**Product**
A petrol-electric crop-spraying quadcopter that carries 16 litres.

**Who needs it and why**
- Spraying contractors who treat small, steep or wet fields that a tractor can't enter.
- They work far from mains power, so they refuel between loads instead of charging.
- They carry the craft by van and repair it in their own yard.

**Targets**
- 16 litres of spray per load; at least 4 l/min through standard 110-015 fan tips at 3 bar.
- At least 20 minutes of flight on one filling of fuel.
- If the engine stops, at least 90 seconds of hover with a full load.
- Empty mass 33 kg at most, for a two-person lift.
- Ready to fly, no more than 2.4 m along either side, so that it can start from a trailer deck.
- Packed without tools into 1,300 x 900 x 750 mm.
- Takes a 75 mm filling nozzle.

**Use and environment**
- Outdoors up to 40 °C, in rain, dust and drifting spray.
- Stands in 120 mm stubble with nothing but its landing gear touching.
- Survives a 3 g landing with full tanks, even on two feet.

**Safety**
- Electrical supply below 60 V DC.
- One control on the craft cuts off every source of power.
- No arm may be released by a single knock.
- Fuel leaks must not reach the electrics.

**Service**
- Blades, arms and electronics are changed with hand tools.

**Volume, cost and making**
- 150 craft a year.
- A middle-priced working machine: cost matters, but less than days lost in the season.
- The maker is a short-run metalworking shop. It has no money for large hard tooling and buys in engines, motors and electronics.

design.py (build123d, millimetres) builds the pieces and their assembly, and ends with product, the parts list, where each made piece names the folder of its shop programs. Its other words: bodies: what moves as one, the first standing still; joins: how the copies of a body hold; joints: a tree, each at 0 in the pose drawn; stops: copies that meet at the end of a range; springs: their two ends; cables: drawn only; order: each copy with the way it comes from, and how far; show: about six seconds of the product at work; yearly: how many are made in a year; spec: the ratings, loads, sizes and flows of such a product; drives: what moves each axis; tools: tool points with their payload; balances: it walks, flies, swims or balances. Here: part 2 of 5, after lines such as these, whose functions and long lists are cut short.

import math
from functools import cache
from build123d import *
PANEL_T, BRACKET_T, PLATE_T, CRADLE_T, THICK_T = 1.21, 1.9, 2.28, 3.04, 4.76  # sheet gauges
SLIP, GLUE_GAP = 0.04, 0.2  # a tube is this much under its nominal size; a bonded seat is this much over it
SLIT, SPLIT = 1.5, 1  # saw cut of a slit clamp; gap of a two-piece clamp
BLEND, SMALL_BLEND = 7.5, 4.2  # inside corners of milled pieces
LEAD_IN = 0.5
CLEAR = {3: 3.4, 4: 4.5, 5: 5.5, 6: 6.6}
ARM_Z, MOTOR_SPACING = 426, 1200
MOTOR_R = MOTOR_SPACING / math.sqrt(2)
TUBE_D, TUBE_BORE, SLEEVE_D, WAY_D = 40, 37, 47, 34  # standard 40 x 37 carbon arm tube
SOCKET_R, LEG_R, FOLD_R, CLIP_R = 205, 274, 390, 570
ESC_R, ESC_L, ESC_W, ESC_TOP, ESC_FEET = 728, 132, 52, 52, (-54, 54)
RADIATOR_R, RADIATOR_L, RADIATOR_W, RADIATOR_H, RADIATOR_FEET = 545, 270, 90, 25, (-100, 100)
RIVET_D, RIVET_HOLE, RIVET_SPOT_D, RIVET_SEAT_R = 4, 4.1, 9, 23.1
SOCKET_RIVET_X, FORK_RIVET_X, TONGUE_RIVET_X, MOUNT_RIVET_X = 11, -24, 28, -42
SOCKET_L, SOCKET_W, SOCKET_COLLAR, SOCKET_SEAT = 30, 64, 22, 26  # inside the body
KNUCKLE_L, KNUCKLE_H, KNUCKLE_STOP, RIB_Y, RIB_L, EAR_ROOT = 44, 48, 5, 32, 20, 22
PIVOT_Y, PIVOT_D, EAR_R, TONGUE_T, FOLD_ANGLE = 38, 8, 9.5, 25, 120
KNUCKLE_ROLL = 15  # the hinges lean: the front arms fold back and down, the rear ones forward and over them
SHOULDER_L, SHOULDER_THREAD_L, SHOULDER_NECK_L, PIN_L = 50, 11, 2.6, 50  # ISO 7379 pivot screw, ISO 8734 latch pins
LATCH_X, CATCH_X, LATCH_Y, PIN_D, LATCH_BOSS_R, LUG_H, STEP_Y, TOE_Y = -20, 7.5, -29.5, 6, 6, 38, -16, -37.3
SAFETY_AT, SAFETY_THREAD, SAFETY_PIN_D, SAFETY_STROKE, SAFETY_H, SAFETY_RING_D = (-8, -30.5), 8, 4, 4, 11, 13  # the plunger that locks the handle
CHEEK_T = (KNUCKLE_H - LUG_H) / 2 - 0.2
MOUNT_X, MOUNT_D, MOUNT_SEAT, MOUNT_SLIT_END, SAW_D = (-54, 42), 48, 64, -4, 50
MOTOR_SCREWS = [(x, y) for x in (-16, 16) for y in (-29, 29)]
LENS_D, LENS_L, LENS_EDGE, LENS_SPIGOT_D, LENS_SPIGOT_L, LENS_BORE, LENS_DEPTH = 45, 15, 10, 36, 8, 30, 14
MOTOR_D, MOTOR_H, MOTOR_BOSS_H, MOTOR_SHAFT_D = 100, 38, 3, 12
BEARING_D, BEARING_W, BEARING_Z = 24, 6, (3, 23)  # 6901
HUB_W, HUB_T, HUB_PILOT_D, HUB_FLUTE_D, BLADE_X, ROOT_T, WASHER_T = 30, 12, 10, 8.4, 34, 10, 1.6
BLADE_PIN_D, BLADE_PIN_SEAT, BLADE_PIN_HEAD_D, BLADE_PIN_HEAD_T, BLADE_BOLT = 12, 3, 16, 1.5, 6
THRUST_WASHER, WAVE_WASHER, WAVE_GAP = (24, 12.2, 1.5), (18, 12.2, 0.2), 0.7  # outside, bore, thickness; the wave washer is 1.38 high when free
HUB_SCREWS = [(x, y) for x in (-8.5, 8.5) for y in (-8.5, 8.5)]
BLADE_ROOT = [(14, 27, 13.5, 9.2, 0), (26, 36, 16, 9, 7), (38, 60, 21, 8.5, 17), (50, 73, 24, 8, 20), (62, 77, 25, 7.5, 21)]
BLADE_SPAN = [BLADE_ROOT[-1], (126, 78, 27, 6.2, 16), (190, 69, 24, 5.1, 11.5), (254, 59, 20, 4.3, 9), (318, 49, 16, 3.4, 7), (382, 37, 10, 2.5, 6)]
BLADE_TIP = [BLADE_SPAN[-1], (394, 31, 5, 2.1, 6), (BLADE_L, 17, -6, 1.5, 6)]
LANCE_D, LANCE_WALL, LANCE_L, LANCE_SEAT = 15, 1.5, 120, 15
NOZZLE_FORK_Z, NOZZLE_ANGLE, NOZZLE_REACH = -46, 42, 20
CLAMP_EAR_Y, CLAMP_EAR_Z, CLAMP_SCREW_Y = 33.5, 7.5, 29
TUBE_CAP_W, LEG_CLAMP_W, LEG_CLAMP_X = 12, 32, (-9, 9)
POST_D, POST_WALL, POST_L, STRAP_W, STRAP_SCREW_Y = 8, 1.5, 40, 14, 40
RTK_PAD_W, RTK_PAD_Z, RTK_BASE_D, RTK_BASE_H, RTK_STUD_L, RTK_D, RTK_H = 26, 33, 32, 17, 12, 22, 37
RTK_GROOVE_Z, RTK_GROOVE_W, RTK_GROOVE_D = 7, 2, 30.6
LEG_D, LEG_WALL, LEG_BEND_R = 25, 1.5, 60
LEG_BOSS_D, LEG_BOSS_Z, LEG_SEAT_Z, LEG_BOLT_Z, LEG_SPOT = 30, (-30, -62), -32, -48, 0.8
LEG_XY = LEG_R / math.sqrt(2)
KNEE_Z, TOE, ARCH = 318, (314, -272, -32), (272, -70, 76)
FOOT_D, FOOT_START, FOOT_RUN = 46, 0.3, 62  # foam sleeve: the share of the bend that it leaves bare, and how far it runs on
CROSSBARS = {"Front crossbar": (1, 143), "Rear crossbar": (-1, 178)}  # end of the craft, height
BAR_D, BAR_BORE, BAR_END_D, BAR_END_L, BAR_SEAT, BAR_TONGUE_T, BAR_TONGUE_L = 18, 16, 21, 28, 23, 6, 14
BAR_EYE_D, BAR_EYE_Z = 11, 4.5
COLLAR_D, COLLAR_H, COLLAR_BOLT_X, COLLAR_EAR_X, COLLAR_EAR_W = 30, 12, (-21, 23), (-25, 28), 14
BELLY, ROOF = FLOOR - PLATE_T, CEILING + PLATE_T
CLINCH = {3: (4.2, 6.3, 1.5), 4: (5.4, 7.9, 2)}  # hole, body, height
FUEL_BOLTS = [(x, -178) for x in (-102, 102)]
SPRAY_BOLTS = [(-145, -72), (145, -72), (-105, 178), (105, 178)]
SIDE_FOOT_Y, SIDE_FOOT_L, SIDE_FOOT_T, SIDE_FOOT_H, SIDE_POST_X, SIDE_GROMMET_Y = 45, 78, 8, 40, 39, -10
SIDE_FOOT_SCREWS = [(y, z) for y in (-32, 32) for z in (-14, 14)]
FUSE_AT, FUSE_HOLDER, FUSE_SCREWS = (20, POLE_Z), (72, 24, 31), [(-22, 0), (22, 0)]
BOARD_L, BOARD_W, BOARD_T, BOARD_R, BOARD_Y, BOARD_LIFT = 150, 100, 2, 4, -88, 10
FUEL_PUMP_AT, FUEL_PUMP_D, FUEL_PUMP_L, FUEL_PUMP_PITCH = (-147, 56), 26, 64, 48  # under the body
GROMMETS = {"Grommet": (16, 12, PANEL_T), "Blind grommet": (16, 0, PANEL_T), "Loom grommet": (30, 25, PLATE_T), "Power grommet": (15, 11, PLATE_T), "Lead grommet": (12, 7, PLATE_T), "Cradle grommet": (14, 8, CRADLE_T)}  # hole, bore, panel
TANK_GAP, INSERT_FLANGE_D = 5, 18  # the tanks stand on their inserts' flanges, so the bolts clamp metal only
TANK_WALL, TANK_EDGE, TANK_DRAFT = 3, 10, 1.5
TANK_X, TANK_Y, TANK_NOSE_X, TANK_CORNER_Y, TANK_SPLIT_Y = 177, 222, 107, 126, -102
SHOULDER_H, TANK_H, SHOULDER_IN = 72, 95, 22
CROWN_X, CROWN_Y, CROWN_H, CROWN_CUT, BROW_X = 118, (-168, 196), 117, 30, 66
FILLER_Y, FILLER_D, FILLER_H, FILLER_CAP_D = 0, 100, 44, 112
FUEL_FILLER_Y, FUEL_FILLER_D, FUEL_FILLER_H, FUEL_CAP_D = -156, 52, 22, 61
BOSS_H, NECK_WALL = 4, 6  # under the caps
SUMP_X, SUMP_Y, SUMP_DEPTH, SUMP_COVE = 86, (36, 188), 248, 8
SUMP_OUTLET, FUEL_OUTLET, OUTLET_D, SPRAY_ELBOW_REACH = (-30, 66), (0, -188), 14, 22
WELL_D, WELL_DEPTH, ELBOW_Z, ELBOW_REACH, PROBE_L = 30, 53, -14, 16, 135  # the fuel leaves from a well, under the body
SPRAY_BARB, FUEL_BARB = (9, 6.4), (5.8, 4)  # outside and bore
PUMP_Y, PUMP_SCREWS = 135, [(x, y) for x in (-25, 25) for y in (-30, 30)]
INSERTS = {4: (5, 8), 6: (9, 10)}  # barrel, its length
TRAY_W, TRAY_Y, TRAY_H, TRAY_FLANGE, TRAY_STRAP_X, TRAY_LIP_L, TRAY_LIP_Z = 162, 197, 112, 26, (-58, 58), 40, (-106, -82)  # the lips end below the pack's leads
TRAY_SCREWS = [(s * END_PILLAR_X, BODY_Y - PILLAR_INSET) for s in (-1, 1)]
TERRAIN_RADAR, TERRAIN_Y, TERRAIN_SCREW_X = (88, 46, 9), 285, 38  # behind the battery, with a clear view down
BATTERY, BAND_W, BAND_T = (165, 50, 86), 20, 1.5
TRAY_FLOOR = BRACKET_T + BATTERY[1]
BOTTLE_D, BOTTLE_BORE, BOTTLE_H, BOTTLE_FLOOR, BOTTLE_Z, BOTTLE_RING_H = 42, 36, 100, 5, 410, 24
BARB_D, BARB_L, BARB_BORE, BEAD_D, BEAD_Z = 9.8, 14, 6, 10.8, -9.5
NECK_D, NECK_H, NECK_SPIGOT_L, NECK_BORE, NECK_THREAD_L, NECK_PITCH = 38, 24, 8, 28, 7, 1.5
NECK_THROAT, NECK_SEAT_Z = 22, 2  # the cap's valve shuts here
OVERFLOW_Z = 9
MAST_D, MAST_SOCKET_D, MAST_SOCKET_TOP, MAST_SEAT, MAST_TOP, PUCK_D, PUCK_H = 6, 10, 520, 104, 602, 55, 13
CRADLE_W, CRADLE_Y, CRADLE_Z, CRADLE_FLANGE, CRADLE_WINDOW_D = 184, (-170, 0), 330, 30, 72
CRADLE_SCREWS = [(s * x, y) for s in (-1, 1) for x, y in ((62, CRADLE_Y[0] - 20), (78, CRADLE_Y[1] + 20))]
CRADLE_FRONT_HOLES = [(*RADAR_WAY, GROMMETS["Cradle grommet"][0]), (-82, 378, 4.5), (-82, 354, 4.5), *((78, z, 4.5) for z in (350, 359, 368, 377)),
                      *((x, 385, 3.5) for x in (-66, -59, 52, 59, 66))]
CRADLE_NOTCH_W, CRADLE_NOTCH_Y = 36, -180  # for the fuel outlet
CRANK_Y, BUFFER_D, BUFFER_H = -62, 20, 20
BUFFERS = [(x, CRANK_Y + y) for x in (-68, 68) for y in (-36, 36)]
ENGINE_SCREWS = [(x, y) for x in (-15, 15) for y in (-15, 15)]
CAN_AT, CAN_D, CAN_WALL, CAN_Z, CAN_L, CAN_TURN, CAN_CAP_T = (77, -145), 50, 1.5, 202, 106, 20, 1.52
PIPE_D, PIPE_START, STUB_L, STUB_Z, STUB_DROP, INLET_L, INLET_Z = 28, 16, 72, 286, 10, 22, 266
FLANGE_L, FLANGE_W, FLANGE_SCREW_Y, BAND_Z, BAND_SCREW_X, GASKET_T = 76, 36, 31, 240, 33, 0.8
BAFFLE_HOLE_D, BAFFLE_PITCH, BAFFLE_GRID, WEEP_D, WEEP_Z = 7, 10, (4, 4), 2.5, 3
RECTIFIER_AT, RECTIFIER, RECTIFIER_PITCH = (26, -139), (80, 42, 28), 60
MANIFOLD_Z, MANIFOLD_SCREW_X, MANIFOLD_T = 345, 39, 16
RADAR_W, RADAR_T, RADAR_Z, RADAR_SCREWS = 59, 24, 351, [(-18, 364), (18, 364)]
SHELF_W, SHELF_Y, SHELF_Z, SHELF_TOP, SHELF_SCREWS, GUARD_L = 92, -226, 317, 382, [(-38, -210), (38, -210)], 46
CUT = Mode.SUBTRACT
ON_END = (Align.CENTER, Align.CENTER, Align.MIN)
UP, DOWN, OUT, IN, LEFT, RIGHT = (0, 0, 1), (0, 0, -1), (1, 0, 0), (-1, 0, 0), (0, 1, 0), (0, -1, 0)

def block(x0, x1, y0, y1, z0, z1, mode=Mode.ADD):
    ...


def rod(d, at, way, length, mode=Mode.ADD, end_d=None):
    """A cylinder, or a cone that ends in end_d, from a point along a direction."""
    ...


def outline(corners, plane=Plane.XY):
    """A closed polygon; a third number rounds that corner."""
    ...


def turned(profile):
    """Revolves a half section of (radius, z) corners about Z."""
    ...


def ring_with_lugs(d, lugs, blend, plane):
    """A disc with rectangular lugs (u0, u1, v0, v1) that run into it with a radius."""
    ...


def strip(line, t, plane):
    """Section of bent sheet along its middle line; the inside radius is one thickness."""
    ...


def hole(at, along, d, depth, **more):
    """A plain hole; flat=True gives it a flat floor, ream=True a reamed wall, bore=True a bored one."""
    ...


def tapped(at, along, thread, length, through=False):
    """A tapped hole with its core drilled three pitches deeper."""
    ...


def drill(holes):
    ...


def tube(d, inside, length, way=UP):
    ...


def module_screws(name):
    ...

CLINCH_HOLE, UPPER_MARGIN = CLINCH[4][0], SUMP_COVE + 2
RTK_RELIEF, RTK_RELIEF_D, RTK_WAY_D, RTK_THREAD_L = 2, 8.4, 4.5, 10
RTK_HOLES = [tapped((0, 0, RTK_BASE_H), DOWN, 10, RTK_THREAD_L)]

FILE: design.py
def make_antenna_base():
    r = RTK_BASE_D / 2
    with BuildPart() as base:
        turned([(RTK_WAY_D / 2, -RTK_STUD_L), (4.2, -RTK_STUD_L), (5, 0.8 - RTK_STUD_L), (5, -RTK_RELIEF), (RTK_RELIEF_D / 2, -RTK_RELIEF), (RTK_RELIEF_D / 2, 0),
                (r, 0), (r, RTK_GROOVE_Z), (RTK_GROOVE_D / 2, RTK_GROOVE_Z), (RTK_GROOVE_D / 2, RTK_GROOVE_Z + RTK_GROOVE_W), (r, RTK_GROOVE_Z + RTK_GROOVE_W),
                (r, RTK_BASE_H - 1.5), (r - 1.5, RTK_BASE_H), (RTK_WAY_D / 2, RTK_BASE_H)])
        drill(RTK_HOLES)
    return base.part


def make_radiator_post():
    with BuildPart() as post:
        tube(POST_D, POST_D - 2 * POST_WALL, POST_L)
    return post.part


STRAP_HOLES = [tapped((0, s * CLAMP_SCREW_Y, THICK_T), DOWN, 4, THICK_T, through=True) for s in (1, -1)]


def make_radiator_strap():
    with BuildPart() as strap:
        with BuildSketch():
            RectangleRounded(STRAP_W, 2 * STRAP_SCREW_Y + STRAP_W, 4)
            with Locations((0, -STRAP_SCREW_Y), (0, STRAP_SCREW_Y)):
                Circle(2.4, mode=CUT)
        extrude(amount=THICK_T)
        drill(STRAP_HOLES)
    return strap.part


# ---------------------------------------------------------------- landing gear
def leg_corners():
    front = [Vector(LEG_XY, -LEG_XY, ARM_Z + LEG_SEAT_Z), Vector(LEG_XY, -LEG_XY, KNEE_Z), Vector(TOE), Vector(ARCH)]
    return front + [Vector(p.X, -p.Y, p.Z) for p in front[::-1]]


def bend_at(before, corner, after):
    """Start, middle and end of the bend at a corner."""
    a, b = (before - corner).normalized(), (after - corner).normalized()
    half = math.radians(a.get_angle(b)) / 2
    return corner + a * (LEG_BEND_R / math.tan(half)), corner + (a + b).normalized() * (LEG_BEND_R / math.sin(half) - LEG_BEND_R), corner + b * (LEG_BEND_R / math.tan(half))


def swept_tube(path, d, inside):
    with BuildSketch(Plane(path @ 0, z_dir=path % 0)) as section:
        Circle(d / 2)
        Circle(inside / 2, mode=CUT)
    sweep(section.sketch, path)


LEG_HOLES = [hole(Vector(LEG_XY, s * LEG_XY, ARM_Z + LEG_BOLT_Z) + way * LEG_D / 2, -way, CLEAR[4], LEG_D, through=True) for s in (1, -1) for way in [Vector(1, s, 0).normalized()]]


def make_leg_hoop():
    corners = leg_corners()
    with BuildPart() as hoop:
        with BuildLine() as path:
            end = corners[0]
            for three in zip(corners, corners[1:], corners[2:]):
                bend = bend_at(*three)
                Line(end, bend[0])
                ThreePointArc(*bend)
                end = bend[2]
            Line(end, corners[-1])
        swept_tube(path.wire(), LEG_D, LEG_D - 2 * LEG_WALL)
        drill(LEG_HOLES)
    return hoop.part


def make_foot_sleeve():
    bend = Edge.make_three_point_arc(*bend_at(*leg_corners()[1:4])).trim(FOOT_START, 1)
    with BuildPart() as sleeve:
        swept_tube(Wire([bend, Edge.make_line(bend @ 1, bend @ 1 + (bend % 1) * FOOT_RUN)]), FOOT_D, LEG_D + 0.1)
    return sleeve.part


def foot_plane(end):
    """The plane of the bend at the front (1) or rear (-1) toe of the right hoop."""
    knee, toe, arch = (Vector(p.X, p.Y * end, p.Z) for p in leg_corners()[1:4])
    return Plane(toe, x_dir=knee - toe, z_dir=(knee - toe).cross(arch - toe)).location


def collar_plane(side, end, z):
    """On a leg at the height of its crossbar: z up the leg, x toward the other hoop."""
    knee, toe = (Vector(p.X * side, p.Y * end, p.Z) for p in leg_corners()[1:3])
    up = (knee - toe).normalized()
    across = Vector(-side, 0, 0)
    return Plane(toe + up * ((z - toe.Z) / up.Z), x_dir=across - up * across.dot(up), z_dir=up)


def bar_eye(side, end, z):
    """At the bolt through a crossbar's end: z along the bar, y along the bolt."""
    collar = collar_plane(side, end, z)
    along = Vector(-side, 0, 0)
    return Plane(collar.from_local_coords((COLLAR_BOLT_X[1], 0, 0)), x_dir=collar.y_dir.cross(along), z_dir=along).location


COLLAR_HOLES = [hole((x, COLLAR_EAR_W / 2, 0), RIGHT, CLEAR[4], COLLAR_EAR_W / 2, through=True) for x in COLLAR_BOLT_X]


def make_crossbar_collar():
    """One of two like halves; their inner ears take the crossbar's tongue."""
    with BuildPart() as collar:
        extrude(ring_with_lugs(COLLAR_D, [(*COLLAR_EAR_X, -COLLAR_EAR_W / 2, COLLAR_EAR_W / 2)], SMALL_BLEND, Plane.XY), COLLAR_H / 2, both=True)
        Cylinder(LEG_D / 2 + 0.05, COLLAR_H, mode=CUT)
        block(-COLLAR_D, COLLAR_D, -COLLAR_D, SPLIT / 2, -COLLAR_H, COLLAR_H, CUT)
        recess = COLLAR_BOLT_X[1] - BAR_EYE_Z - SMALL_BLEND
        extrude(outline([(recess, -COLLAR_D), (2 * COLLAR_D, -COLLAR_D), (2 * COLLAR_D, BAR_TONGUE_T / 2), (recess, BAR_TONGUE_T / 2, SMALL_BLEND)]), COLLAR_H, both=True, mode=CUT)
        drill(COLLAR_HOLES)
    return collar.part


BAR_END_HOLES = [hole((0, -BAR_TONGUE_T / 2, 0), LEFT, CLEAR[4], BAR_TONGUE_T, through=True)]
BAR_SHOULDER = BAR_TONGUE_L - BAR_EYE_Z
BAR_END_PROFILE = [(BAR_EYE_D / 2 - 1, -BAR_EYE_Z), (BAR_EYE_D / 2, 1 - BAR_EYE_Z), (BAR_EYE_D / 2, BAR_SHOULDER), (BAR_END_D / 2 - 1, BAR_SHOULDER), (BAR_END_D / 2, BAR_SHOULDER + 1), (BAR_END_D / 2, BAR_SHOULDER + BAR_END_L)]
BAR_START = BAR_SHOULDER + BAR_END_L - BAR_SEAT


def make_crossbar_end():
    with BuildPart() as end:
        turned([(0, -BAR_EYE_Z), *BAR_END_PROFILE, (0, BAR_SHOULDER + BAR_END_L)])
        rod(BAR_D, (0, 0, BAR_START), UP, BAR_SEAT, CUT)
        for s in (1, -1):
            block(-BAR_D, BAR_D, s * BAR_TONGUE_T / 2, s * BAR_D, -BAR_EYE_Z, BAR_SHOULDER, CUT)
        drill(BAR_END_HOLES)
    return end.part


# ---------------------------------------------------------------- tanks, with z = 0 at their floor
def tank_plan(y0, y1, inset):
    """The part of the tanks' octagon between y0 and y1, with its outer sides drawn in."""
    slope = (TANK_X - TANK_NOSE_X) / (TANK_Y - TANK_CORNER_Y)
    facet = inset * math.hypot(1, slope)
    nose, corner = TANK_NOSE_X + inset * slope - facet, TANK_CORNER_Y - (facet - inset) / slope
    front = [(nose, inset - TANK_Y), (TANK_X - inset, -corner)] if y0 is None else [(TANK_X - inset, y0)]
    rear = [(TANK_X - inset, corner), (nose, TANK_Y - inset)] if y1 is None else [(TANK_X - inset, y1)]
    return front + rear


def cut_corners(x, y0, y1, front, rear):
    return [*([(x - front, y0), (x, y0 + front)] if front else [(x, y0)]), *([(x, y1 - rear), (x - rear, y1)] if rear else [(x, y1)])]


def cushion(levels, radius):
    """A convex block through (z, right half of its plan), grown all round by a radius."""
    rings = [[Vector(x, y, z) for x, y in half + [(-x, y) for x, y in half[::-1]]] for z, half in levels]
    walls = [[a[k - 1], a[k], b[k], b[k - 1]] for a, b in zip(rings, rings[1:]) for k in range(len(a))]
    core = Solid(Shell([Face(Wire.make_polygon(corners)) for corners in (rings[0], *walls, rings[-1])])).fix().clean()
    return offset(core, radius, kind=Kind.ARC, mode=Mode.PRIVATE)


def tank_levels(y0, y1):
    """Core of the tank's lower tier: it tapers both ways from the shoulder, where the mould parts."""
    lean = lambda z: abs(z - SHOULDER_H) * math.tan(math.radians(TANK_DRAFT))
    return [(z, tank_plan(y0 and y0 + lean(z), y1 and y1 - lean(z), TANK_EDGE + inset))
            for z, inset in ((TANK_EDGE, lean(TANK_EDGE)), (SHOULDER_H - 4, 0), (TANK_H - TANK_EDGE, SHOULDER_IN - 4))]


def tank_boss(y, d, wall):
    """The raised seat of a filler neck; it is cut open after moulding."""
    r, top = d / 2 + 1 - wall * 0.41, CROWN_H + BOSS_H - wall
    with Locations((0, y)):
        add(revolve(outline([(0, top - 10), (r + 10, top - 10), (r, top), (0, top)], Plane.XZ), Axis.Z, mode=Mode.PRIVATE))


def tank_dimples(places, thread, z, wall):
    """Pockets for threaded inserts; the wall runs round them."""
    r, depth = INSERTS[thread][0] / 2 + wall, INSERTS[thread][1] + 2.5 + wall
    root = [(r + 1, z - 1), (r + 1, z + wall), (r, z + wall + 1)] if wall else [(r, z - 1)]
    pin = revolve(outline([(0, z - 1), *root, (r, z + depth, 2 + wall), (0, z + depth)], Plane.XZ), Axis.Z, mode=Mode.PRIVATE)
    with Locations(*places):
        add(pin, mode=CUT)


@cache
def spray_tank_form(wall):
    """The spray tank's outside, or with a wall its inside."""
    e, r, split_y = TANK_EDGE, TANK_EDGE - wall, TANK_SPLIT_Y + 1 + TANK_EDGE
    crown = lambda k: cut_corners(CROWN_X - e - k, split_y + 3 + k / 10, CROWN_Y[1] - e - k, 0, CROWN_CUT)
    sump = lambda k: cut_corners(SUMP_X - e - k, SUMP_Y[0] + e + k, SUMP_Y[1] - e - k, 0, 0)
    with BuildPart() as form:
        add(cushion(tank_levels(split_y, None), r))
        add(cushion([(TANK_H - 22, crown(-12)), (CROWN_H - e, crown(7))], r))
        add(cushion([(e - SUMP_DEPTH, sump(SUMP_DEPTH * math.tan(math.radians(1)))), (2 * e, sump(0))], r))
        add(cushion([(-4 - SUMP_COVE + 3, sump(5)), (12, sump(-16))], r))
        tank_boss(FILLER_Y, FILLER_D, wall)
        tank_dimples(SPRAY_BOLTS, 6, 0, wall)
        tank_dimples([(x, PUMP_Y + y) for x, y in PUMP_SCREWS], 4, -SUMP_DEPTH, wall)
    return form.part


def fuel_well(wall):
    """It stays full while the fuel above it sloshes."""
    r, root, floor = WELL_D / 2 - wall, WELL_D / 2 + 2 - 0.41 * wall, wall - WELL_DEPTH
    profile = [(0, TANK_EDGE), (root, TANK_EDGE), (root, wall), (r, 0.41 * wall - 2), (r + floor * math.tan(math.radians(TANK_DRAFT)), floor, 4 - wall), (0, floor)]
    with Locations(FUEL_OUTLET):
        add(revolve(outline(profile, Plane.XZ), Axis.Z, mode=Mode.PRIVATE))


@cache
def fuel_tank_form(wall):
    e, r, split_y = TANK_EDGE, TANK_EDGE - wall, TANK_SPLIT_Y - 1 - TANK_EDGE
    crown = lambda k: cut_corners(CROWN_X - e - k, CROWN_Y[0] + e + k, split_y - 3 - k / 10, 0, 0)
    brow = lambda k, y: cut_corners(BROW_X - e - k, y, split_y - 8 - k / 10, 0, 0)
    with BuildPart() as form:
        add(cushion(tank_levels(None, split_y), r))
        add(cushion([(TANK_H - 22, crown(-12)), (CROWN_H - e - 1, crown(7))], r))
        add(cushion([(SHOULDER_H, brow(-8, e + 2 - TANK_Y)), (CROWN_H - e, brow(18, 34 - TANK_Y))], r))
        tank_boss(FUEL_FILLER_Y, FUEL_FILLER_D, wall)
        fuel_well(wall)
        tank_dimples(FUEL_BOLTS, 6, 0, wall)
    return form.part


SPRAY_TANK_HOLES = [hole((*SUMP_OUTLET, -SUMP_DEPTH), UP, OUTLET_D, TANK_WALL, through=True)]
FILLER_HOLE = hole((0, FILLER_Y, CROWN_H + BOSS_H), DOWN, FILLER_D - NECK_WALL, TANK_WALL + 2, flat=True)
FUEL_TANK_HOLES = [hole((*FUEL_OUTLET, -WELL_DEPTH), UP, OUTLET_D, TANK_WALL, through=True),
                   hole((0, FUEL_FILLER_Y, CROWN_H + BOSS_H), DOWN, FUEL_FILLER_D - NECK_WALL, TANK_WALL + 2, flat=True)]


def tank(form, holes):
    with BuildPart() as shell:
        add(form(0))
        add(form(TANK_WALL), mode=CUT)
        drill(holes)
    return shell.part


def make_spray_tank():
    return tank(spray_tank_form, [*SPRAY_TANK_HOLES, FILLER_HOLE])


def make_fuel_tank():
    return tank(fuel_tank_form, FUEL_TANK_HOLES)


def tray_line():
    t = BRACKET_T / 2
    return [(TRAY_Y + TRAY_FLANGE, -t), (TRAY_Y + t, -t), (TRAY_Y + t, t - TRAY_H), (TERRAIN_Y + TERRAIN_RADAR[1] / 2, t - TRAY_H)]


BATTERY_Y, BATTERY_Z = TRAY_Y + BRACKET_T, BRACKET_T - TRAY_H
TERRAIN_SCREWS = [(s * TERRAIN_SCREW_X, TERRAIN_Y) for s in (-1, 1)]


def make_battery_tray():
    """A lip at each end stops the pack; a tongue of the floor carries the terrain radar."""
    lip, back = TRAY_W / 2 + 1.5 * BRACKET_T, TRAY_Y + BRACKET_T / 2
    with BuildPart() as tray:
        extrude(strip(tray_line(), BRACKET_T, Plane.YZ), TRAY_W / 2, both=True)
        extrude(strip([(-lip, TRAY_Y + TRAY_LIP_L), (-lip, back), (lip, back), (lip, TRAY_Y + TRAY_LIP_L)], BRACKET_T, Plane.XY.offset(TRAY_LIP_Z[0])), TRAY_LIP_Z[1] - TRAY_LIP_Z[0], dir=UP)
        for s in (1, -1):
            block(s * TERRAIN_RADAR[0] / 2, s * TRAY_W, TRAY_Y + TRAY_FLOOR, 2 * TERRAIN_Y, -TRAY_H, BATTERY_Z, CUT)
        drill(hole((x, y, -TRAY_H), UP, CLEAR[3], BRACKET_T) for x, y in TERRAIN_SCREWS)
        drill(hole((x, y, 0), DOWN, CLEAR[4], BRACKET_T) for x, y in TRAY_SCREWS)
        drill(hole((x, y, -TRAY_H), UP, 10, BRACKET_T) for x, y in TRAY_SCREWS)  # for the key
        for x in TRAY_STRAP_X:
            block(x - BAND_W / 2 - 1, x + BAND_W / 2 + 1, TRAY_Y, BATTERY_Y, BATTERY_Z + BATTERY[2] - 0.5, BATTERY_Z + BATTERY[2] + 3, CUT)
    return tray.part


# ---------------------------------------------------------------- on the body's sides
def side_foot():
    with BuildSketch(Plane.YZ) as foot:
        RectangleRounded(SIDE_FOOT_L, SIDE_FOOT_H, 5)
        with Locations(*SIDE_FOOT_SCREWS):
            Circle(CLEAR[4] / 2, mode=CUT)
    extrude(foot.sketch, SIDE_FOOT_T)


BOTTLE_PINCH_X, BOTTLE_EAR_W = SIDE_POST_X + BOTTLE_D / 2 + 8, 12


def make_header_bracket():
    with BuildPart() as bracket:
        side_foot()
        block(0, SIDE_POST_X, -10, 10, -BOTTLE_RING_H / 2, BOTTLE_RING_H / 2)
        extrude(ring_with_lugs(BOTTLE_D + 6, [(0, BOTTLE_PINCH_X - SIDE_POST_X + 5, -BOTTLE_EAR_W / 2, BOTTLE_EAR_W / 2)], 1, Plane((SIDE_POST_X, 0, 0))), BOTTLE_RING_H / 2, both=True)
        rod(BOTTLE_D + 0.1, (SIDE_POST_X, 0, -SIDE_FOOT_H), UP, 2 * SIDE_FOOT_H, CUT)
        block(SIDE_POST_X, 2 * SIDE_POST_X, -1, 1, -SIDE_FOOT_H, SIDE_FOOT_H, CUT)
        drill([hole((BOTTLE_PINCH_X, -BOTTLE_EAR_W / 2, 0), LEFT, CLEAR[4], BOTTLE_EAR_W)])
    return bracket.part


BEAD = [(BARB_D / 2 - 0.6, -BARB_L), (BEAD_D / 2, BEAD_Z - 0.5)]
BOTTLE_PROFILE = [*BEAD, (BEAD_D / 2, BEAD_Z), (BARB_D / 2, BEAD_Z), (BARB_D / 2, 0), (BOTTLE_D / 2 - 2, 0), (BOTTLE_D / 2, 2), (BOTTLE_D / 2, BOTTLE_H)]


def make_header_bottle():
    with BuildPart() as bottle:
        turned([(BARB_BORE / 2, -BARB_L), *BOTTLE_PROFILE, (BOTTLE_BORE / 2, BOTTLE_H), (BOTTLE_BORE / 2, BOTTLE_FLOOR), (BARB_BORE / 2, BOTTLE_FLOOR)])
    return bottle.part


NECK_PROFILE = [(BOTTLE_BORE / 2 - 0.6, -NECK_SPIGOT_L), (BOTTLE_BORE / 2 - 0.1, LEAD_IN - NECK_SPIGOT_L), (BOTTLE_BORE / 2 - 0.1, 0), (NECK_D / 2, 0), (NECK_D / 2, NECK_H - NECK_THREAD_L), (BOTTLE_D / 2, NECK_H - NECK_THREAD_L), (BOTTLE_D / 2, NECK_H)]


NECK_HOLES = [tapped((0, NECK_D / 2, OVERFLOW_Z), RIGHT, 5, (NECK_D - NECK_BORE) / 2 + 0.3, through=True)]


def make_filler_neck():
    with BuildPart() as neck:
        turned([(NECK_THROAT / 2, -NECK_SPIGOT_L), *NECK_PROFILE, (NECK_BORE / 2, NECK_H), (NECK_BORE / 2, NECK_SEAT_Z), (NECK_THROAT / 2, NECK_SEAT_Z)])
        drill(NECK_HOLES)
    return neck.part


def make_mast_foot():
    """The carbon mast runs down through most of the post and stands on a shoulder near its lower end."""
    top = MAST_SOCKET_TOP - ARM_Z
    with BuildPart() as foot:
        side_foot()
        block(0, SIDE_POST_X, -6, 6, -SIDE_FOOT_H / 2, SIDE_FOOT_H / 2)
        turned_post = outline([(0, -SIDE_FOOT_H / 2), (8, -SIDE_FOOT_H / 2), (8, SIDE_FOOT_H / 2), (MAST_SOCKET_D / 2, SIDE_FOOT_H - 4), (MAST_SOCKET_D / 2, top), (0, top)], Plane.XZ.shift_origin((SIDE_POST_X, 0, 0)))
        revolve(turned_post, Axis((SIDE_POST_X, 0, 0), UP))
        rod(MAST_D + 0.2, (SIDE_POST_X, 0, top), DOWN, MAST_SEAT, CUT)
        rod(4.5, (SIDE_POST_X, 0, top), DOWN, top + SIDE_FOOT_H, CUT)
    return foot.part


# ---------------------------------------------------------------- power unit, at its heights above the floor
def cradle_line():
    t = CRADLE_T / 2
    front, rear = CRADLE_Y
    return [(front - CRADLE_FLANGE, BELLY - t), (front + t, BELLY - t), (front + t, CRADLE_Z + t), (rear - t, CRADLE_Z + t), (rear - t, BELLY - t), (rear + CRADLE_FLANGE, BELLY - t)]


RECTIFIER_SCREWS = [(RECTIFIER_AT[0] + s * RECTIFIER_PITCH / 2, RECTIFIER_AT[1]) for s in (-1, 1)]
CRADLE_WAY = (-36, -150, GROMMETS["Cradle grommet"][0])  # for the servo's lead


def make_cradle():
    with BuildPart() as cradle:
        extrude(strip(cradle_line(), CRADLE_T, Plane.YZ), CRADLE_W / 2, both=True)
        drill(hole((x, y, BELLY), DOWN, CLEAR[4], CRADLE_T) for x, y in CRADLE_SCREWS)
        drill(hole((x, y, BELLY), DOWN, 7, CRADLE_T) for x, y in module_screws("Main switch"))  # room for their heads
        with BuildSketch(Plane.XY.offset(BELLY)):
            with Locations((FUEL_OUTLET[0], CRADLE_NOTCH_Y - CRADLE_FLANGE / 2)):
                RectangleRounded(CRADLE_NOTCH_W, CRADLE_FLANGE, 6)
        extrude(amount=-CRADLE_T, mode=CUT)
        floor = [(0, CRANK_Y, CRADLE_WINDOW_D), CRADLE_WAY, *((*p, CLEAR[6]) for p in BUFFERS), *((*p, CLEAR[4]) for p in RECTIFIER_SCREWS)]
        drill(hole((x, y, CRADLE_Z), UP, d, CRADLE_T) for x, y, d in floor)
        drill(hole((x, CRADLE_Y[0], z), LEFT, d, CRADLE_T) for x, z, d in CRADLE_FRONT_HOLES + [(*p, CLEAR[4]) for p in RADAR_SCREWS])
        drill(hole((s * x, CRADLE_Y[1], RADAR_SCREWS[0][1]), RIGHT, 26, CRADLE_T) for s in (1, -1) for x in (RADAR_SCREWS[1][0], 60))  # air and key
        drill(hole((s * MANIFOLD_SCREW_X, CRADLE_Y[1], MANIFOLD_Z + 4), RIGHT, CLINCH_HOLE, CRADLE_T) for s in (1, -1))
    return cradle.part


def make_engine_plate():
    x, y = BUFFERS[-1][0], BUFFERS[-1][1] - CRANK_Y
    quarter = [(x + 12, -y - 10, 8), (x + 12, 12 - y, 8), (x - 24, 0, 12), (x + 12, y - 12, 8), (x + 12, y + 10, 8), (x - 16, y + 10, 12), (0, y - 6, 30)]
    with BuildPart() as plate:
        extrude(outline([*quarter, *((-u, v, r) for u, v, r in quarter[-2::-1]), (16 - x, -y - 10, 12), (0, 6 - y, 30), (x - 16, -y - 10, 12)]), THICK_T, dir=UP)
        drill(hole((u, v, 0), UP, CLEAR[6], THICK_T) for u, v in ENGINE_SCREWS + [(u, v - CRANK_Y) for u, v in BUFFERS])
    return plate.part


def shelf_line():
    y = CRADLE_Y[0] - BRACKET_T / 2
    return [(y, SHELF_TOP), (y, SHELF_Z + BRACKET_T / 2), (SHELF_Y, SHELF_Z + BRACKET_T / 2)]


def make_radar_bracket():
    with BuildPart() as bracket:
        extrude(strip(shelf_line(), BRACKET_T, Plane.YZ), SHELF_W / 2, both=True)
        for s in (1, -1):
            block(s * RADAR_W / 2, s * SHELF_W, CRADLE_Y[0] - 5, CRADLE_Y[0], CRADLE_Z + 2, BELLY, CUT)
        drill(hole((x, CRADLE_Y[0], z), RIGHT, CLEAR[4], BRACKET_T) for x, z in RADAR_SCREWS)
        drill(hole((x, y, SHELF_Z), UP, CLEAR[3], BRACKET_T) for x, y in SHELF_SCREWS)
    return bracket.part


GUARD_HOLES = [tapped((*p, THICK_T), DOWN, 3, THICK_T, through=True) for p in SHELF_SCREWS]


def make_filter_guard():
    """Keeps drips and hoses off the air filter."""
    with BuildPart() as guard:
        with BuildSketch():
            with Locations((0, SHELF_Y + GUARD_L / 2)):
                RectangleRounded(SHELF_W - 4, GUARD_L, 5)
        extrude(amount=THICK_T)
        drill(GUARD_HOLES)
    return guard.part


STUB_WAY = (math.cos(math.radians(STUB_DROP)), 0, -math.sin(math.radians(STUB_DROP)))
CAN_PORTS = [((0, 0, STUB_Z - CAN_Z), STUB_WAY), ((0, 0, INLET_Z - CAN_Z), IN)]
CAN_HOLES = [hole(Vector(at) + Vector(way) * (CAN_D / 2 + 4), -Vector(way), PIPE_D, CAN_D / 2 - 8, flat=True) for at, way in CAN_PORTS]
CAN_HOLES.append(hole((CAN_D / 2, 0, WEEP_Z), IN, WEEP_D, 2 * CAN_WALL, through=True))  # drains the oil


def make_muffler_can():
    with BuildPart() as can:
        tube(CAN_D, CAN_D - 2 * CAN_WALL, CAN_L)
        drill(CAN_HOLES)
    return can.part


def make_muffler_cap():
    with BuildPart() as cap:
        Cylinder(CAN_D / 2, CAN_CAP_T, align=ON_END)
    return cap.part


def make_muffler_baffle():
    """Parts the can in two chambers: the gas runs down one, through the holes and up the other."""
    with BuildPart() as baffle:
        with BuildSketch():
            Rectangle(CAN_D - 2 * CAN_WALL - 0.2, CAN_L, align=(Align.CENTER, Align.MIN))
            Circle(BAFFLE_HOLE_D / 2, mode=CUT)  # for the oil
            with Locations((0, (BAFFLE_GRID[1] + 1) * BAFFLE_PITCH / 2)):
                with GridLocations(BAFFLE_PITCH, BAFFLE_PITCH, *BAFFLE_GRID):
                    Circle(BAFFLE_HOLE_D / 2, mode=CUT)
        extrude(amount=CAN_CAP_T)
    return baffle.part


def exhaust_pipe(length):
    with BuildPart() as pipe:
        tube(PIPE_D, PIPE_D - 2 * CAN_WALL, length)
    return pipe.part


def make_exhaust_stub():
    return exhaust_pipe(STUB_L)


def make_muffler_inlet():
    return exhaust_pipe(INLET_L)


def exhaust_flange(inside, t):
    with BuildPart() as flange:
        with BuildSketch():
            RectangleRounded(FLANGE_L, FLANGE_W, 12)
            Circle(inside / 2, mode=CUT)
            with Locations((-FLANGE_SCREW_Y, 0), (FLANGE_SCREW_Y, 0)):
                Circle(2.4, mode=CUT)
        extrude(amount=t)
    return flange.part


def make_muffler_flange():
    return exhaust_flange(PIPE_D + 0.2, THICK_T)


# ---------------------------------------------------------------- bought: fasteners
CAP_HEAD = {3: (5.5, 3, 2.5), 4: (7, 4, 3), 5: (8.5, 5, 4), 6: (10, 6, 5)}  # ISO 4762: head, height, key
BUTTON_HEAD = {3: (5.7, 1.65, 2), 4: (7.6, 2.2, 2.5), 6: (10.5, 3.3, 4)}  # ISO 7380
LOCK_NUT = {4: (7, 3.2, 5), 6: (10, 5.2, 7)}  # ISO 10511: flats, hexagon, height


def hexagon(flats, z, height, mode=Mode.ADD):
    with BuildSketch(Plane.XY.offset(z)) as sketch:
        RegularPolygon(flats / 2, 6, major_radius=False)
    extrude(sketch.sketch, height, mode=mode)


def make_cap_screw(d, length):
    head, height, key = CAP_HEAD[d]
    with BuildPart() as screw:
        rod(d, (0, 0, 0), DOWN, length)
        rod(head, (0, 0, 0), UP, height)
        hexagon(key, height, -0.55 * height, CUT)
    return screw.part


def make_button_screw(d, length):
    head, height, key = BUTTON_HEAD[d]
    with BuildPart() as screw:
        rod(d, (0, 0, 0), DOWN, length)
        turned([(0, 0), (head / 2, 0), (head / 2, 0.3 * height), (0.7 * key, height), (0, height)])
        hexagon(key, height, -0.6 * height, CUT)
    return screw.part


def make_lock_nut(d):
    flats, body, height = LOCK_NUT[d]
    with BuildPart() as nut:
        hexagon(flats, 0, body)
        rod(0.9 * flats, (0, 0, 0), UP, height)
        rod(d, (0, 0, 0), UP, height, CUT)
    return nut.part


def make_ring(d, inside, length, way=UP):
    with BuildPart() as ring:
        tube(d, inside, length, way)
    return ring.part


def make_wave_washer():
    """Three waves, at its fitted height."""
    d, inside, t = WAVE_WASHER
    turns, rise = [math.radians(a) for a in range(0, 360, 10)], (WAVE_GAP - t) / 2
    rims = [Edge.make_spline([(r * math.cos(a), r * math.sin(a), rise * (1 + math.cos(3 * a))) for a in turns], periodic=True) for r in (inside / 2, d / 2)]
    with BuildPart() as washer:
        extrude(Face.make_surface_from_curves(*rims), t, dir=UP)
    return washer.part


def make_dowel():
    with BuildPart() as dowel:
        Cylinder(PIN_D / 2, PIN_L, align=ON_END)
        chamfer(dowel.edges().filter_by(GeomType.CIRCLE), 0.6)
    return dowel.part


def make_pivot_screw():
    """z = 0 is the end of its ground shoulder."""
    r, top = PIVOT_D / 2 - 0.015, SHOULDER_L + 5.5
    with BuildPart() as screw:
        turned([(0, -SHOULDER_THREAD_L), (2.4, -SHOULDER_THREAD_L), (3, 0.6 - SHOULDER_THREAD_L), (3, -SHOULDER_NECK_L), (2.3, -SHOULDER_NECK_L), (2.3, 0), (r - 0.2, 0), (r, 0.2),
                (r, SHOULDER_L), (6.5, SHOULDER_L), (6.5, top - 0.5), (6, top), (0, top)])
        hexagon(4, top, -3.3, CUT)
    return screw.part


def make_rivet():
    """As set; z = 0 is the underside of its head."""
    r, back = RIVET_D / 2, TUBE_BORE / 2 - RIVET_SEAT_R
    with BuildPart() as rivet:
        turned([(0, 1.7), (1.6, 1.7), (3.2, 1.2), (4.2, 0.6), (4.2, 0), (r, 0), (r, back), (2.9, back - 0.3), (2.9, back - 2), (2.2, back - 4), (0, back - 4)])
    return rivet.part


def make_clinch_nut(thread):
    seat, body, height = CLINCH[thread]
    with BuildPart() as nut:
        turned([(thread / 2, -0.9), (seat / 2, -0.9), (seat / 2, 0), (body / 2, 0), (body / 2, height), (thread / 2, height)])
    return nut.part


def make_flanged_insert():
    """z = 0 is the tank's floor."""
    barrel, length = INSERTS[6]
    with BuildPart() as insert:
        turned([(3, -TANK_GAP), (INSERT_FLANGE_D / 2, -TANK_GAP), (INSERT_FLANGE_D / 2, 0), (barrel / 2, 0), (barrel / 2, length), (3, length)])
    return insert.part


SAFETY_SPRING_Z = (2.5 - CHEEK_T, SAFETY_H - 1)


def make_safety_body():
    """z = 0 lies on the handle's cheek."""
    r, nose = SAFETY_THREAD / 2, SAFETY_PIN_D / 2 + 0.05
    with BuildPart() as body:
        hexagon(10, 0, 4)
        rod(SAFETY_THREAD, (0, 0, -CHEEK_T), UP, CHEEK_T + SAFETY_H)
        add(revolve(outline([(0, -CHEEK_T), (nose, -CHEEK_T), (nose, 1 - CHEEK_T), (r - 1, 1 - CHEEK_T), (r - 1, SAFETY_H - 1), (1.55, SAFETY_H - 1), (1.55, SAFETY_H), (0, SAFETY_H)], Plane.XZ), Axis.Z, mode=Mode.PRIVATE), mode=CUT)
    return body.part

def make_safety_pin():
    r, tip, step = SAFETY_PIN_D / 2, -CHEEK_T - SAFETY_STROKE, SAFETY_H - 1 - SAFETY_STROKE
    with BuildPart() as pin:
        turned([(0, tip), (r - 0.4, tip), (r, tip + 0.4), (r, 1 - CHEEK_T), (2.95, 1 - CHEEK_T), (2.95, SAFETY_SPRING_Z[0]), (r, SAFETY_SPRING_Z[0]), (r, step), (1.5, step), (1.5, SAFETY_H + 3.5), (0, SAFETY_H + 3.5)])
        with Locations(Location((0, 0, SAFETY_H + 1 + SAFETY_RING_D / 2), (90, 0, 0))):
            Torus(SAFETY_RING_D / 2 - 0.6, 0.6)
    return pin.part


def make_standoff():
    with BuildPart() as standoff:
        hexagon(5.5, 0, BOARD_LIFT)
        rod(3, (0, 0, 0), UP, BOARD_LIFT, CUT)
    return standoff.part


def make_grommet(kind):
    seat, inside, t = (size / 2 for size in GROMMETS[kind])
    lip = seat + (2 if seat >= 8 else 1)
    with BuildPart() as grommet:
        turned([(inside, -t - 2), (lip, -t - 2, 1), (lip, -t), (seat, -t), (seat, t), (lip, t), (lip, t + 2, 1), (inside, t + 2)])
    return grommet.part


# ---------------------------------------------------------------- bought: arms
STUB_START, ARM_START = SOCKET_R - SOCKET_SEAT, FOLD_R + KNUCKLE_STOP
ARM_END = MOTOR_R + MOUNT_X[0] + MOUNT_SEAT
ESC_LEAD_X = -8


def knuckle_rivet_holes(x, hand):
    """Across a right (1) or left (-1) tube, along its leaning hinge."""
    way = Vector(UP).rotate(Axis.X, -hand * KNUCKLE_ROLL)
    rod(RIVET_HOLE, Vector(x, 0, 0) - way * TUBE_D, way, 2 * TUBE_D, CUT)


def make_stub_tube(hand):
    with BuildPart() as stub:
        tube(TUBE_D - SLIP, TUBE_BORE, FOLD_R - KNUCKLE_STOP - STUB_START, OUT)
        rod(6, (LEG_R - STUB_START, 0, 0), UP, TUBE_D, CUT)  # for the antenna's lead
        rod(RIVET_HOLE, (SOCKET_R + SOCKET_RIVET_X - STUB_START, 0, 0), DOWN, TUBE_D, CUT)
        knuckle_rivet_holes(FOLD_R + FORK_RIVET_X - STUB_START, hand)
    return stub.part


def make_arm_tube(hand):
    with BuildPart() as arm:
        tube(TUBE_D - SLIP, TUBE_BORE, ARM_END - ARM_START, OUT)
        with BuildSketch():
            with Locations((ESC_R + ESC_LEAD_X - ARM_START, 0)):
                SlotOverall(44, 12)  # for the controller's leads
        extrude(amount=TUBE_D, mode=CUT)
        rod(RIVET_HOLE, (MOTOR_R + MOUNT_RIVET_X - ARM_START, 0, 0), UP, TUBE_D, CUT)
        knuckle_rivet_holes(FOLD_R + TONGUE_RIVET_X - ARM_START, hand)
    return arm.part


def make_crossbar(name):
    return make_ring(BAR_D - 0.1, BAR_BORE, 2 * (bar_eye(1, *CROSSBARS[name]).position.X - BAR_START))


def make_motor_stator():
    with BuildPart() as stator:
        turned([(9, 0), (41, 0), (43, 2), (43, 5), (16, 5), (16, 11), (45, 11), (45, 28), (16, 28), (16, BEARING_Z[1] + BEARING_W), (BEARING_D / 2, BEARING_Z[1] + BEARING_W),
                (BEARING_D / 2, BEARING_Z[1]), (10.5, BEARING_Z[1]), (10.5, BEARING_Z[0] + BEARING_W), (BEARING_D / 2, BEARING_Z[0] + BEARING_W), (BEARING_D / 2, BEARING_Z[0]), (9, BEARING_Z[0])])
        with BuildSketch(Plane.XY.offset(11)):
            with PolarLocations(39, 24):
                Rectangle(14, 2.5)  # slots between the wound teeth
        extrude(amount=17, mode=CUT)
        drill(hole((x, y, 0), UP, 4, 5) for x, y in MOTOR_SCREWS)
    return stator.part


def make_motor_bell():
    r, top = MOTOR_D / 2, MOTOR_H + MOTOR_BOSS_H
    with BuildPart() as bell:
        turned([(0, 1), (7.5, 1), (7.5, BEARING_Z[0]), (MOTOR_SHAFT_D / 2, BEARING_Z[0]), (MOTOR_SHAFT_D / 2, BEARING_Z[1] + BEARING_W), (7.5, BEARING_Z[1] + BEARING_W), (7.5, 31), (17, 31), (19, 34),
                (45.5, 32), (45.5, 8), (r - 1, 8), (r, 9), (r, 30), (r - 0.7, 30.5), (r, 31), (r, MOTOR_H - 4), (r - 2, MOTOR_H - 2), (21, MOTOR_H), (19, top),
                (HUB_PILOT_D / 2 - 0.02, top), (HUB_PILOT_D / 2 - 0.02, top + 4), (HUB_PILOT_D / 2 - 0.6, top + 4.6), (0, top + 4.6)])
        drill(hole((x, y, top), DOWN, 4, 8) for x, y in HUB_SCREWS)
    return bell.part


def make_speed_controller():
    x0, x1, w = -ESC_L / 2, ESC_L / 2, ESC_W / 2
    with BuildPart() as esc:
        extrude(outline([(x0, 22), (x1, 22), (x1, ESC_TOP - 12, 2), (x0 + 46, ESC_TOP - 12), (x0 + 46, ESC_TOP, 2), (x0 + 12, ESC_TOP, 3), (x0, ESC_TOP - 10, 3)], Plane.XZ), w, both=True)
        for k in range(9):  # cooling fins
            block(x0 + 52 + 7 * k, x0 + 54.5 + 7 * k, -w + 2, w - 2, ESC_TOP - 12, ESC_TOP - 2)
        for s in (1, -1):
            block(x0 + 20, x0 + 34, s * w, s * (w + 2), 29, 35)  # lug of the cover
            for x in (x0 + 52, x1 - 24):
                rod(6, (x, s * w, 33), (0, s, 0), 1.5)  # its screws
        for x in ESC_FEET:
            block(x - TUBE_CAP_W / 2 - 3, x + TUBE_CAP_W / 2 + 3, -w, w, SPLIT / 2, 22)
            block(x - TUBE_CAP_W / 2, x + TUBE_CAP_W / 2, -CLAMP_EAR_Y, CLAMP_EAR_Y, SPLIT / 2, 14)
            drill(hole((x, s * CLAMP_SCREW_Y, SPLIT / 2), UP, 4, 11) for s in (1, -1))
        rod(TUBE_D, (x0, 0, 0), OUT, ESC_L, CUT)
    return esc.part


def airfoil(station, chord, lead, thickness, pitch, hand):
    stations = (1, 0.8, 0.55, 0.3, 0.13, 0.03)
    half = lambda f: 0.25 + (thickness - 0.5) * 5 * (0.297 * math.sqrt(f) - 0.126 * f - 0.352 * f ** 2 + 0.284 * f ** 3 - 0.103 * f ** 4)
    camber = lambda f: 0.008 * pitch * chord * f * (1 - f)
    flat = [*((f, camber(f) + half(f)) for f in stations), (0, 0), *((f, camber(f) - half(f)) for f in stations[::-1])]
    pitched = [Vector(0, lead - f * chord, z).rotate(Axis.X, pitch) for f, z in flat]
    points = [(station, hand * p.Y, p.Z) for p in pitched]
    return Wire([Edge.make_spline(points, parameters=list(range(len(points)))), Edge.make_line(points[-1], points[0])])


def blade(hand):
    """Along +x from its pivot; hand 1 turns counter-clockwise."""
    with BuildPart() as part:
        for rows in (BLADE_ROOT, BLADE_SPAN, BLADE_TIP):
            add(Solid.make_loft([airfoil(*row, hand) for row in rows]), clean=False)
        Cylinder(HUB_W / 2, ROOT_T)
        block(0, HUB_W / 2 + 2, -HUB_W / 2, HUB_W / 2, -ROOT_T / 2, ROOT_T / 2)
        Cylinder(BLADE_PIN_D / 2 + 0.05, ROOT_T, mode=CUT)
    return part.part


def make_blade_ccw():
    return blade(1)


def make_blade_cw():
    return blade(-1)


def make_tip_lamp():
    with BuildPart() as lamp:
        Cylinder(LENS_BORE / 2 - 0.1, 2, align=ON_END)
        with PolarLocations(8, 6):
            Box(3.5, 3.5, 4, align=ON_END)
    return lamp.part


PORT_FITTING_L = 14


def make_lance_fitting():
    with BuildPart() as fitting:
        turned([(3, -6), (5, -6), (5, 0), (6, 0), (6, PORT_FITTING_L - 3), (7, PORT_FITTING_L - 3), (7, PORT_FITTING_L), (4, PORT_FITTING_L), (4, 5), (3, 5)])
        hexagon(13, 0, 5)
        rod(6, (0, 0, 0), UP, 5, CUT)
    return fitting.part


def nozzle_way(side):
    return Vector(side * math.sin(math.radians(NOZZLE_ANGLE)), 0, -math.cos(math.radians(NOZZLE_ANGLE)))


def make_nozzle_body():
    """z = 0 is the end of the lance; the anti-drip valve stands out behind."""
    fork = Vector(0, 0, NOZZLE_FORK_Z)
    with BuildPart() as body:
        turned([(0, 0), (LANCE_D / 2, 0), (LANCE_D / 2, 14), (11, 14), (11, 11), (9.5, 11), (9.5, 4), (11.5, 2), (11.5, -12), (8, -14), (8, -20), (12, -20), (14.5, -24), (14.5, -36), (8.5, -38), (8.5, NOZZLE_FORK_Z - 2), (0, NOZZLE_FORK_Z - 2)])
        with PolarLocations(14.5, 12):  # ribs of the union nut
            with Locations((0, 0, -30)):
                Box(2.4, 3, 14, mode=CUT)
        rod(15, (0, 0, -5), LEFT, 16)
        rod(23, (0, 16, -5), LEFT, 15)
        for side in (1, -1):
            rod(16, fork, nozzle_way(side), NOZZLE_REACH + 7)
        rod(LANCE_D + 0.2, (0, 0, 0), UP, 14, CUT)
        rod(6, (0, 0, 0), DOWN, -NOZZLE_FORK_Z, CUT)
        for side in (1, -1):
            rod(5, fork, nozzle_way(side), NOZZLE_REACH + 7, CUT)
    return body.part


def make_nozzle_cap():
    with BuildPart() as cap:
        turned([(8, -3), (13, -3, 1), (13, 7, 1), (9, 8), (8.5, 14), (5, 14), (5, 7), (8, 7)])
        for s in (1, -1):
            block(-1.5, 1.5, s * 12, s * 18, -3, 6)  # wings
    return cap.part


def make_nozzle_tip():
    with BuildPart() as tip:
        turned([(0.6, 7), (5, 7), (5, 18, 3), (0.6, 18)])
        block(-0.6, 0.6, -5, 5, 16, 18, CUT)
    return tip.part


RADIATOR_PORTS = [(-RADIATOR_L / 2 + 12, y) for y in (-22, 22)]


def make_radiator():
    """z = 0 is its top."""
    x, w = RADIATOR_L / 2, RADIATOR_W / 2
    with BuildPart() as radiator:
        block(-x, x, 3 - w, w - 3, 2 - RADIATOR_H, -2)
        fillet(radiator.edges(), 2)
        block(24 - x, x - 14, -w, w, -RADIATOR_H, 0)
        for z in (0, -RADIATOR_H):
            block(25.5 - x, x - 15.5, 10 - w, w - 10, z - 3, z + 3, CUT)
        with BuildSketch():
            with Locations((5, 0)):
                with GridLocations(8.6, 1, 26, 1):
                    Rectangle(5, RADIATOR_W - 24)  # air between the fins
        extrude(amount=-RADIATOR_H, mode=CUT)
        drill(hole((u, s * STRAP_SCREW_Y, 0), DOWN, 4, 7) for u in RADIATOR_FEET for s in (1, -1))
        for u, y in RADIATOR_PORTS:
            rod(14, (u, y, 2 - RADIATOR_H), DOWN, 10)
        for s in (1, -1):
            for u in (17 - x, x - 17):
                block(u - 7, u + 7, s * (w - 5), s * (w + 1), -RADIATOR_H, 0)  # corner blocks
            rod(9, (x - 17, s * (w - 6), -RADIATOR_H), DOWN, 5)  # drain plugs
        for u in (-90, 5, 100):
            for s in (1, -1):
                rod(5, (u, s * w, -RADIATOR_H / 2), (0, s, 0), 1)  # rivets of the side plates
    return radiator.part


def make_hose_tie():
    with BuildPart() as tie:
        tube(TUBE_D + 2.4, TUBE_D - SLIP, 5, OUT)
        with Locations((0, 0, -TUBE_D / 2 - 5.5)):
            rod(11, (0, 0, 0), OUT, 5)
            rod(8.4, (0, 0, 0), OUT, 5, CUT)
    return tie.part


def make_antenna(d, height):
    with BuildPart() as antenna:
        turned([(0, -8), (5, -8), (5, 0), (d / 2, 0), (d / 2, height, 1.5), (0, height)])
    return antenna.part


def make_lead_bush():
    """Keeps the antenna's lead off the edges of base and tube."""
    return make_ring(RTK_WAY_D + 0.1, 2.6, 14)


def make_gps_puck():
    with BuildPart() as puck:
        turned([(MAST_D / 2 + 0.05, 0), (MAST_D / 2 + 0.05, -14), (5, -14), (5, -11), (7, -10), (7, -2), (16, 0), (PUCK_D / 2, 0, 4), (PUCK_D / 2, PUCK_H, 8), (0, PUCK_H), (0, 0)])
    return puck.part


# ---------------------------------------------------------------- bought: tanks and body
def screw_cap(d, thread, skirt, ribs, rim=0):
    """z = 0 rests on the neck's rim."""
    with BuildPart() as cap:
        turned([(0, 0), (thread / 2, 0), (thread / 2, -skirt), (d / 2, -skirt), (d / 2, 4, 3), (0, 4)])
        if rim:
            turned([(thread / 2, -skirt), (d / 2 + rim, -skirt), (d / 2 + rim, 2.5 - skirt), (thread / 2, 2.5 - skirt)])
        with PolarLocations(d / 2, ribs):
            with Locations((0, 0, -skirt + 3)):
                Box(2, 2.5, skirt + 2, align=ON_END, mode=CUT)
        rod(1.5, (0, 0, 0), UP, 4, CUT)  # vent
    return cap.part


def make_filler_cap():
    return screw_cap(FILLER_CAP_D, FILLER_D, 29, 48)


def make_fuel_cap():
    return screw_cap(FUEL_CAP_D, FUEL_FILLER_D, 17, 24, rim=3)


def weld_neck(d, height):
    """z = 0 lies on the tank's boss."""
    r = d / 2
    with BuildPart() as neck:
        turned([(r - NECK_WALL, -TANK_WALL), (r - NECK_WALL / 2, -TANK_WALL), (r - NECK_WALL / 2, 0), (r, 0), (r, height - BOSS_H), (r - NECK_WALL, height - BOSS_H)])
    return neck.part


def make_spray_tank_neck():
    return weld_neck(FILLER_D, FILLER_H)


def make_fuel_tank_neck():
    return weld_neck(FUEL_FILLER_D, FUEL_FILLER_H)


def make_spray_tank_outlet():
    barb, inside = SPRAY_BARB
    with BuildPart() as outlet:
        turned([(0, TANK_WALL), (OUTLET_D / 2, TANK_WALL), (OUTLET_D / 2, 0), (11, 0), (11, -3), (6, -3), (6, ELBOW_Z - 6), (0, ELBOW_Z - 6)])
        rod(barb - 0.6, (0, 0, ELBOW_Z), RIGHT, SPRAY_ELBOW_REACH)
        rod(barb + 0.6, (0, 4 - SPRAY_ELBOW_REACH, ELBOW_Z), RIGHT, 4, end_d=barb - 0.8)
        rod(inside + 0.6, (0, 0, TANK_WALL), DOWN, TANK_WALL - ELBOW_Z + 4, CUT)
        rod(inside, (0, 0, ELBOW_Z), RIGHT, SPRAY_ELBOW_REACH, CUT)
    return outlet.part


def make_fuel_tank_outlet():
    """An elbow that passes through the drain sleeve, and the level probe that stands on it."""
    barb, inside = FUEL_BARB
    with BuildPart() as outlet:
        turned([(0, TANK_WALL), (OUTLET_D / 2, TANK_WALL), (OUTLET_D / 2, 0), (9.5, 0), (9.5, -3), (0, -3)])
        rod(5, (-3.5, 0, TANK_WALL), UP, PROBE_L)
        rod(9, (3, 0, 0), DOWN, 4.5 - ELBOW_Z)
        rod(barb - 0.6, (3, 0, ELBOW_Z), IN, ELBOW_REACH)
        rod(barb + 0.6, (4 - ELBOW_REACH, 0, ELBOW_Z), IN, 4, end_d=barb - 0.8)
        rod(inside, (3, 0, TANK_WALL), DOWN, TANK_WALL - ELBOW_Z + 3, CUT)
        rod(inside, (3, 0, ELBOW_Z), IN, ELBOW_REACH + 3, CUT)
    return outlet.part


FUEL_PUMP_Z, FUEL_PUMP_OUTLET_Y, FUEL_PUMP_SOCKET_Y, FUEL_BARB_L = -FUEL_PUMP_D / 2 - 2, 20, -20, 10


def make_fuel_pump():
    """z = 0 lies under the lower plate."""
    with BuildPart() as pump:
        block(-8, 8, -FUEL_PUMP_L / 2 + 2, FUEL_PUMP_L / 2 - 2, FUEL_PUMP_Z, 0)
        rod(FUEL_PUMP_D, (0, -FUEL_PUMP_L / 2, FUEL_PUMP_Z), LEFT, FUEL_PUMP_L)
        rod(FUEL_BARB[0], (0, -FUEL_PUMP_L / 2, FUEL_PUMP_Z), RIGHT, FUEL_BARB_L)
        rod(FUEL_BARB[0], (0, FUEL_PUMP_OUTLET_Y, FUEL_PUMP_Z), OUT, FUEL_PUMP_D / 2 + FUEL_BARB_L)
        rod(PORT_D, (0, FUEL_PUMP_SOCKET_Y, FUEL_PUMP_Z), OUT, FUEL_PUMP_D / 2 + PORT_L)
        drill(hole((0, s * FUEL_PUMP_PITCH / 2, 0), DOWN, 3, 7) for s in (1, -1))
    return pump.part


PUMP_D, MANIFOLD_OUTLETS = 50, (-5, 14)


def make_spray_pump():
    z = -PUMP_D / 2 - 3
    with BuildPart() as pump:
        block(-32, 32, -37, 37, -3, 0)
        block(-30, 30, -12, 12, z, 0)
        rod(PUMP_D - 6, (-62, 0, z), OUT, 70)
        rod(PUMP_D, (8, 0, z), OUT, 52)
        rod(12, (46, -40, z), LEFT, 80)
        drill(hole((x, y, 0), DOWN, 6.5, 3) for x, y in PUMP_SCREWS)
    return pump.part


def make_spray_manifold():
    with BuildPart() as manifold:
        block(-48, 48, 0, MANIFOLD_T, -12, 22)
        fillet(manifold.edges().filter_by(Axis.Y), 4)
        rod(15, (0, MANIFOLD_T / 2, -12), DOWN, 10)
        for z in MANIFOLD_OUTLETS:
            rod(12, (-54, MANIFOLD_T / 2, z), OUT, 108)
        drill(hole((s * MANIFOLD_SCREW_X, 0, 4), LEFT, CLEAR[4], MANIFOLD_T) for s in (1, -1))
    return manifold.part


def make_hose_union():
    with BuildPart() as union:
        turned([(4, -15), (6.5, -15), (6.5, -5), (5, -2), (5, 2), (6.5, 5), (6.5, 15), (4, 15)])
    return union.part


def make_starter_plug():
    with BuildPart() as plug:
        turned([(3, -20), (4.5, -20), (8, -10), (8, 8), (5.5, 10), (5.5, 20), (0, 20), (0, 0), (3, 0)])
    return plug.part


Y_PIECE_TAILS = [Vector(0.25, 0.5, -0.83).normalized(), Vector(-0.55, 0.5, -0.65).normalized()]


def make_coolant_y_piece():
    with BuildPart() as piece:
        rod(16, (0, 0, 0), DOWN, BARB_L + 10)
        for way in Y_PIECE_TAILS:
            rod(10, (0, 0, -BARB_L - 5), way, 22)
        rod(BARB_D - 0.4, (0, 0, 0), DOWN, BARB_L, CUT)
        rod(BARB_BORE, (0, 0, 0), DOWN, BARB_L + 7, CUT)
        for way in Y_PIECE_TAILS:
            rod(BARB_BORE + 1, (0, 0, -BARB_L - 5), way, 22, CUT)
    return piece.part


def make_hose_clip():
    with BuildPart() as clip:
        Cylinder(8.5, 6)
        block(8, 11.5, -3, 3, -3, 3)  # the pinched ear
        Cylinder(7.9, 6, mode=CUT)
    return clip.part


def tail_box(size, screws):
    """z = 0 lies on the tail panel."""
    with BuildPart(mode=Mode.PRIVATE) as box:
        Box(*size, align=ON_END)
        fillet(box.edges().filter_by(Axis.X).group_by(Axis.Z)[-1], 3)
        drill(hole((*p, 0), UP, 3, 7) for p in screws)
    return box.part


def make_fuse_holder():
    _, width, height = FUSE_HOLDER
    with BuildPart() as holder:
        add(tail_box(FUSE_HOLDER, FUSE_SCREWS))
        block(-6, 6, -width / 2 - 1.5, width / 2 + 1.5, height - 16, height - 4)  # catches of its lid
    return holder.part
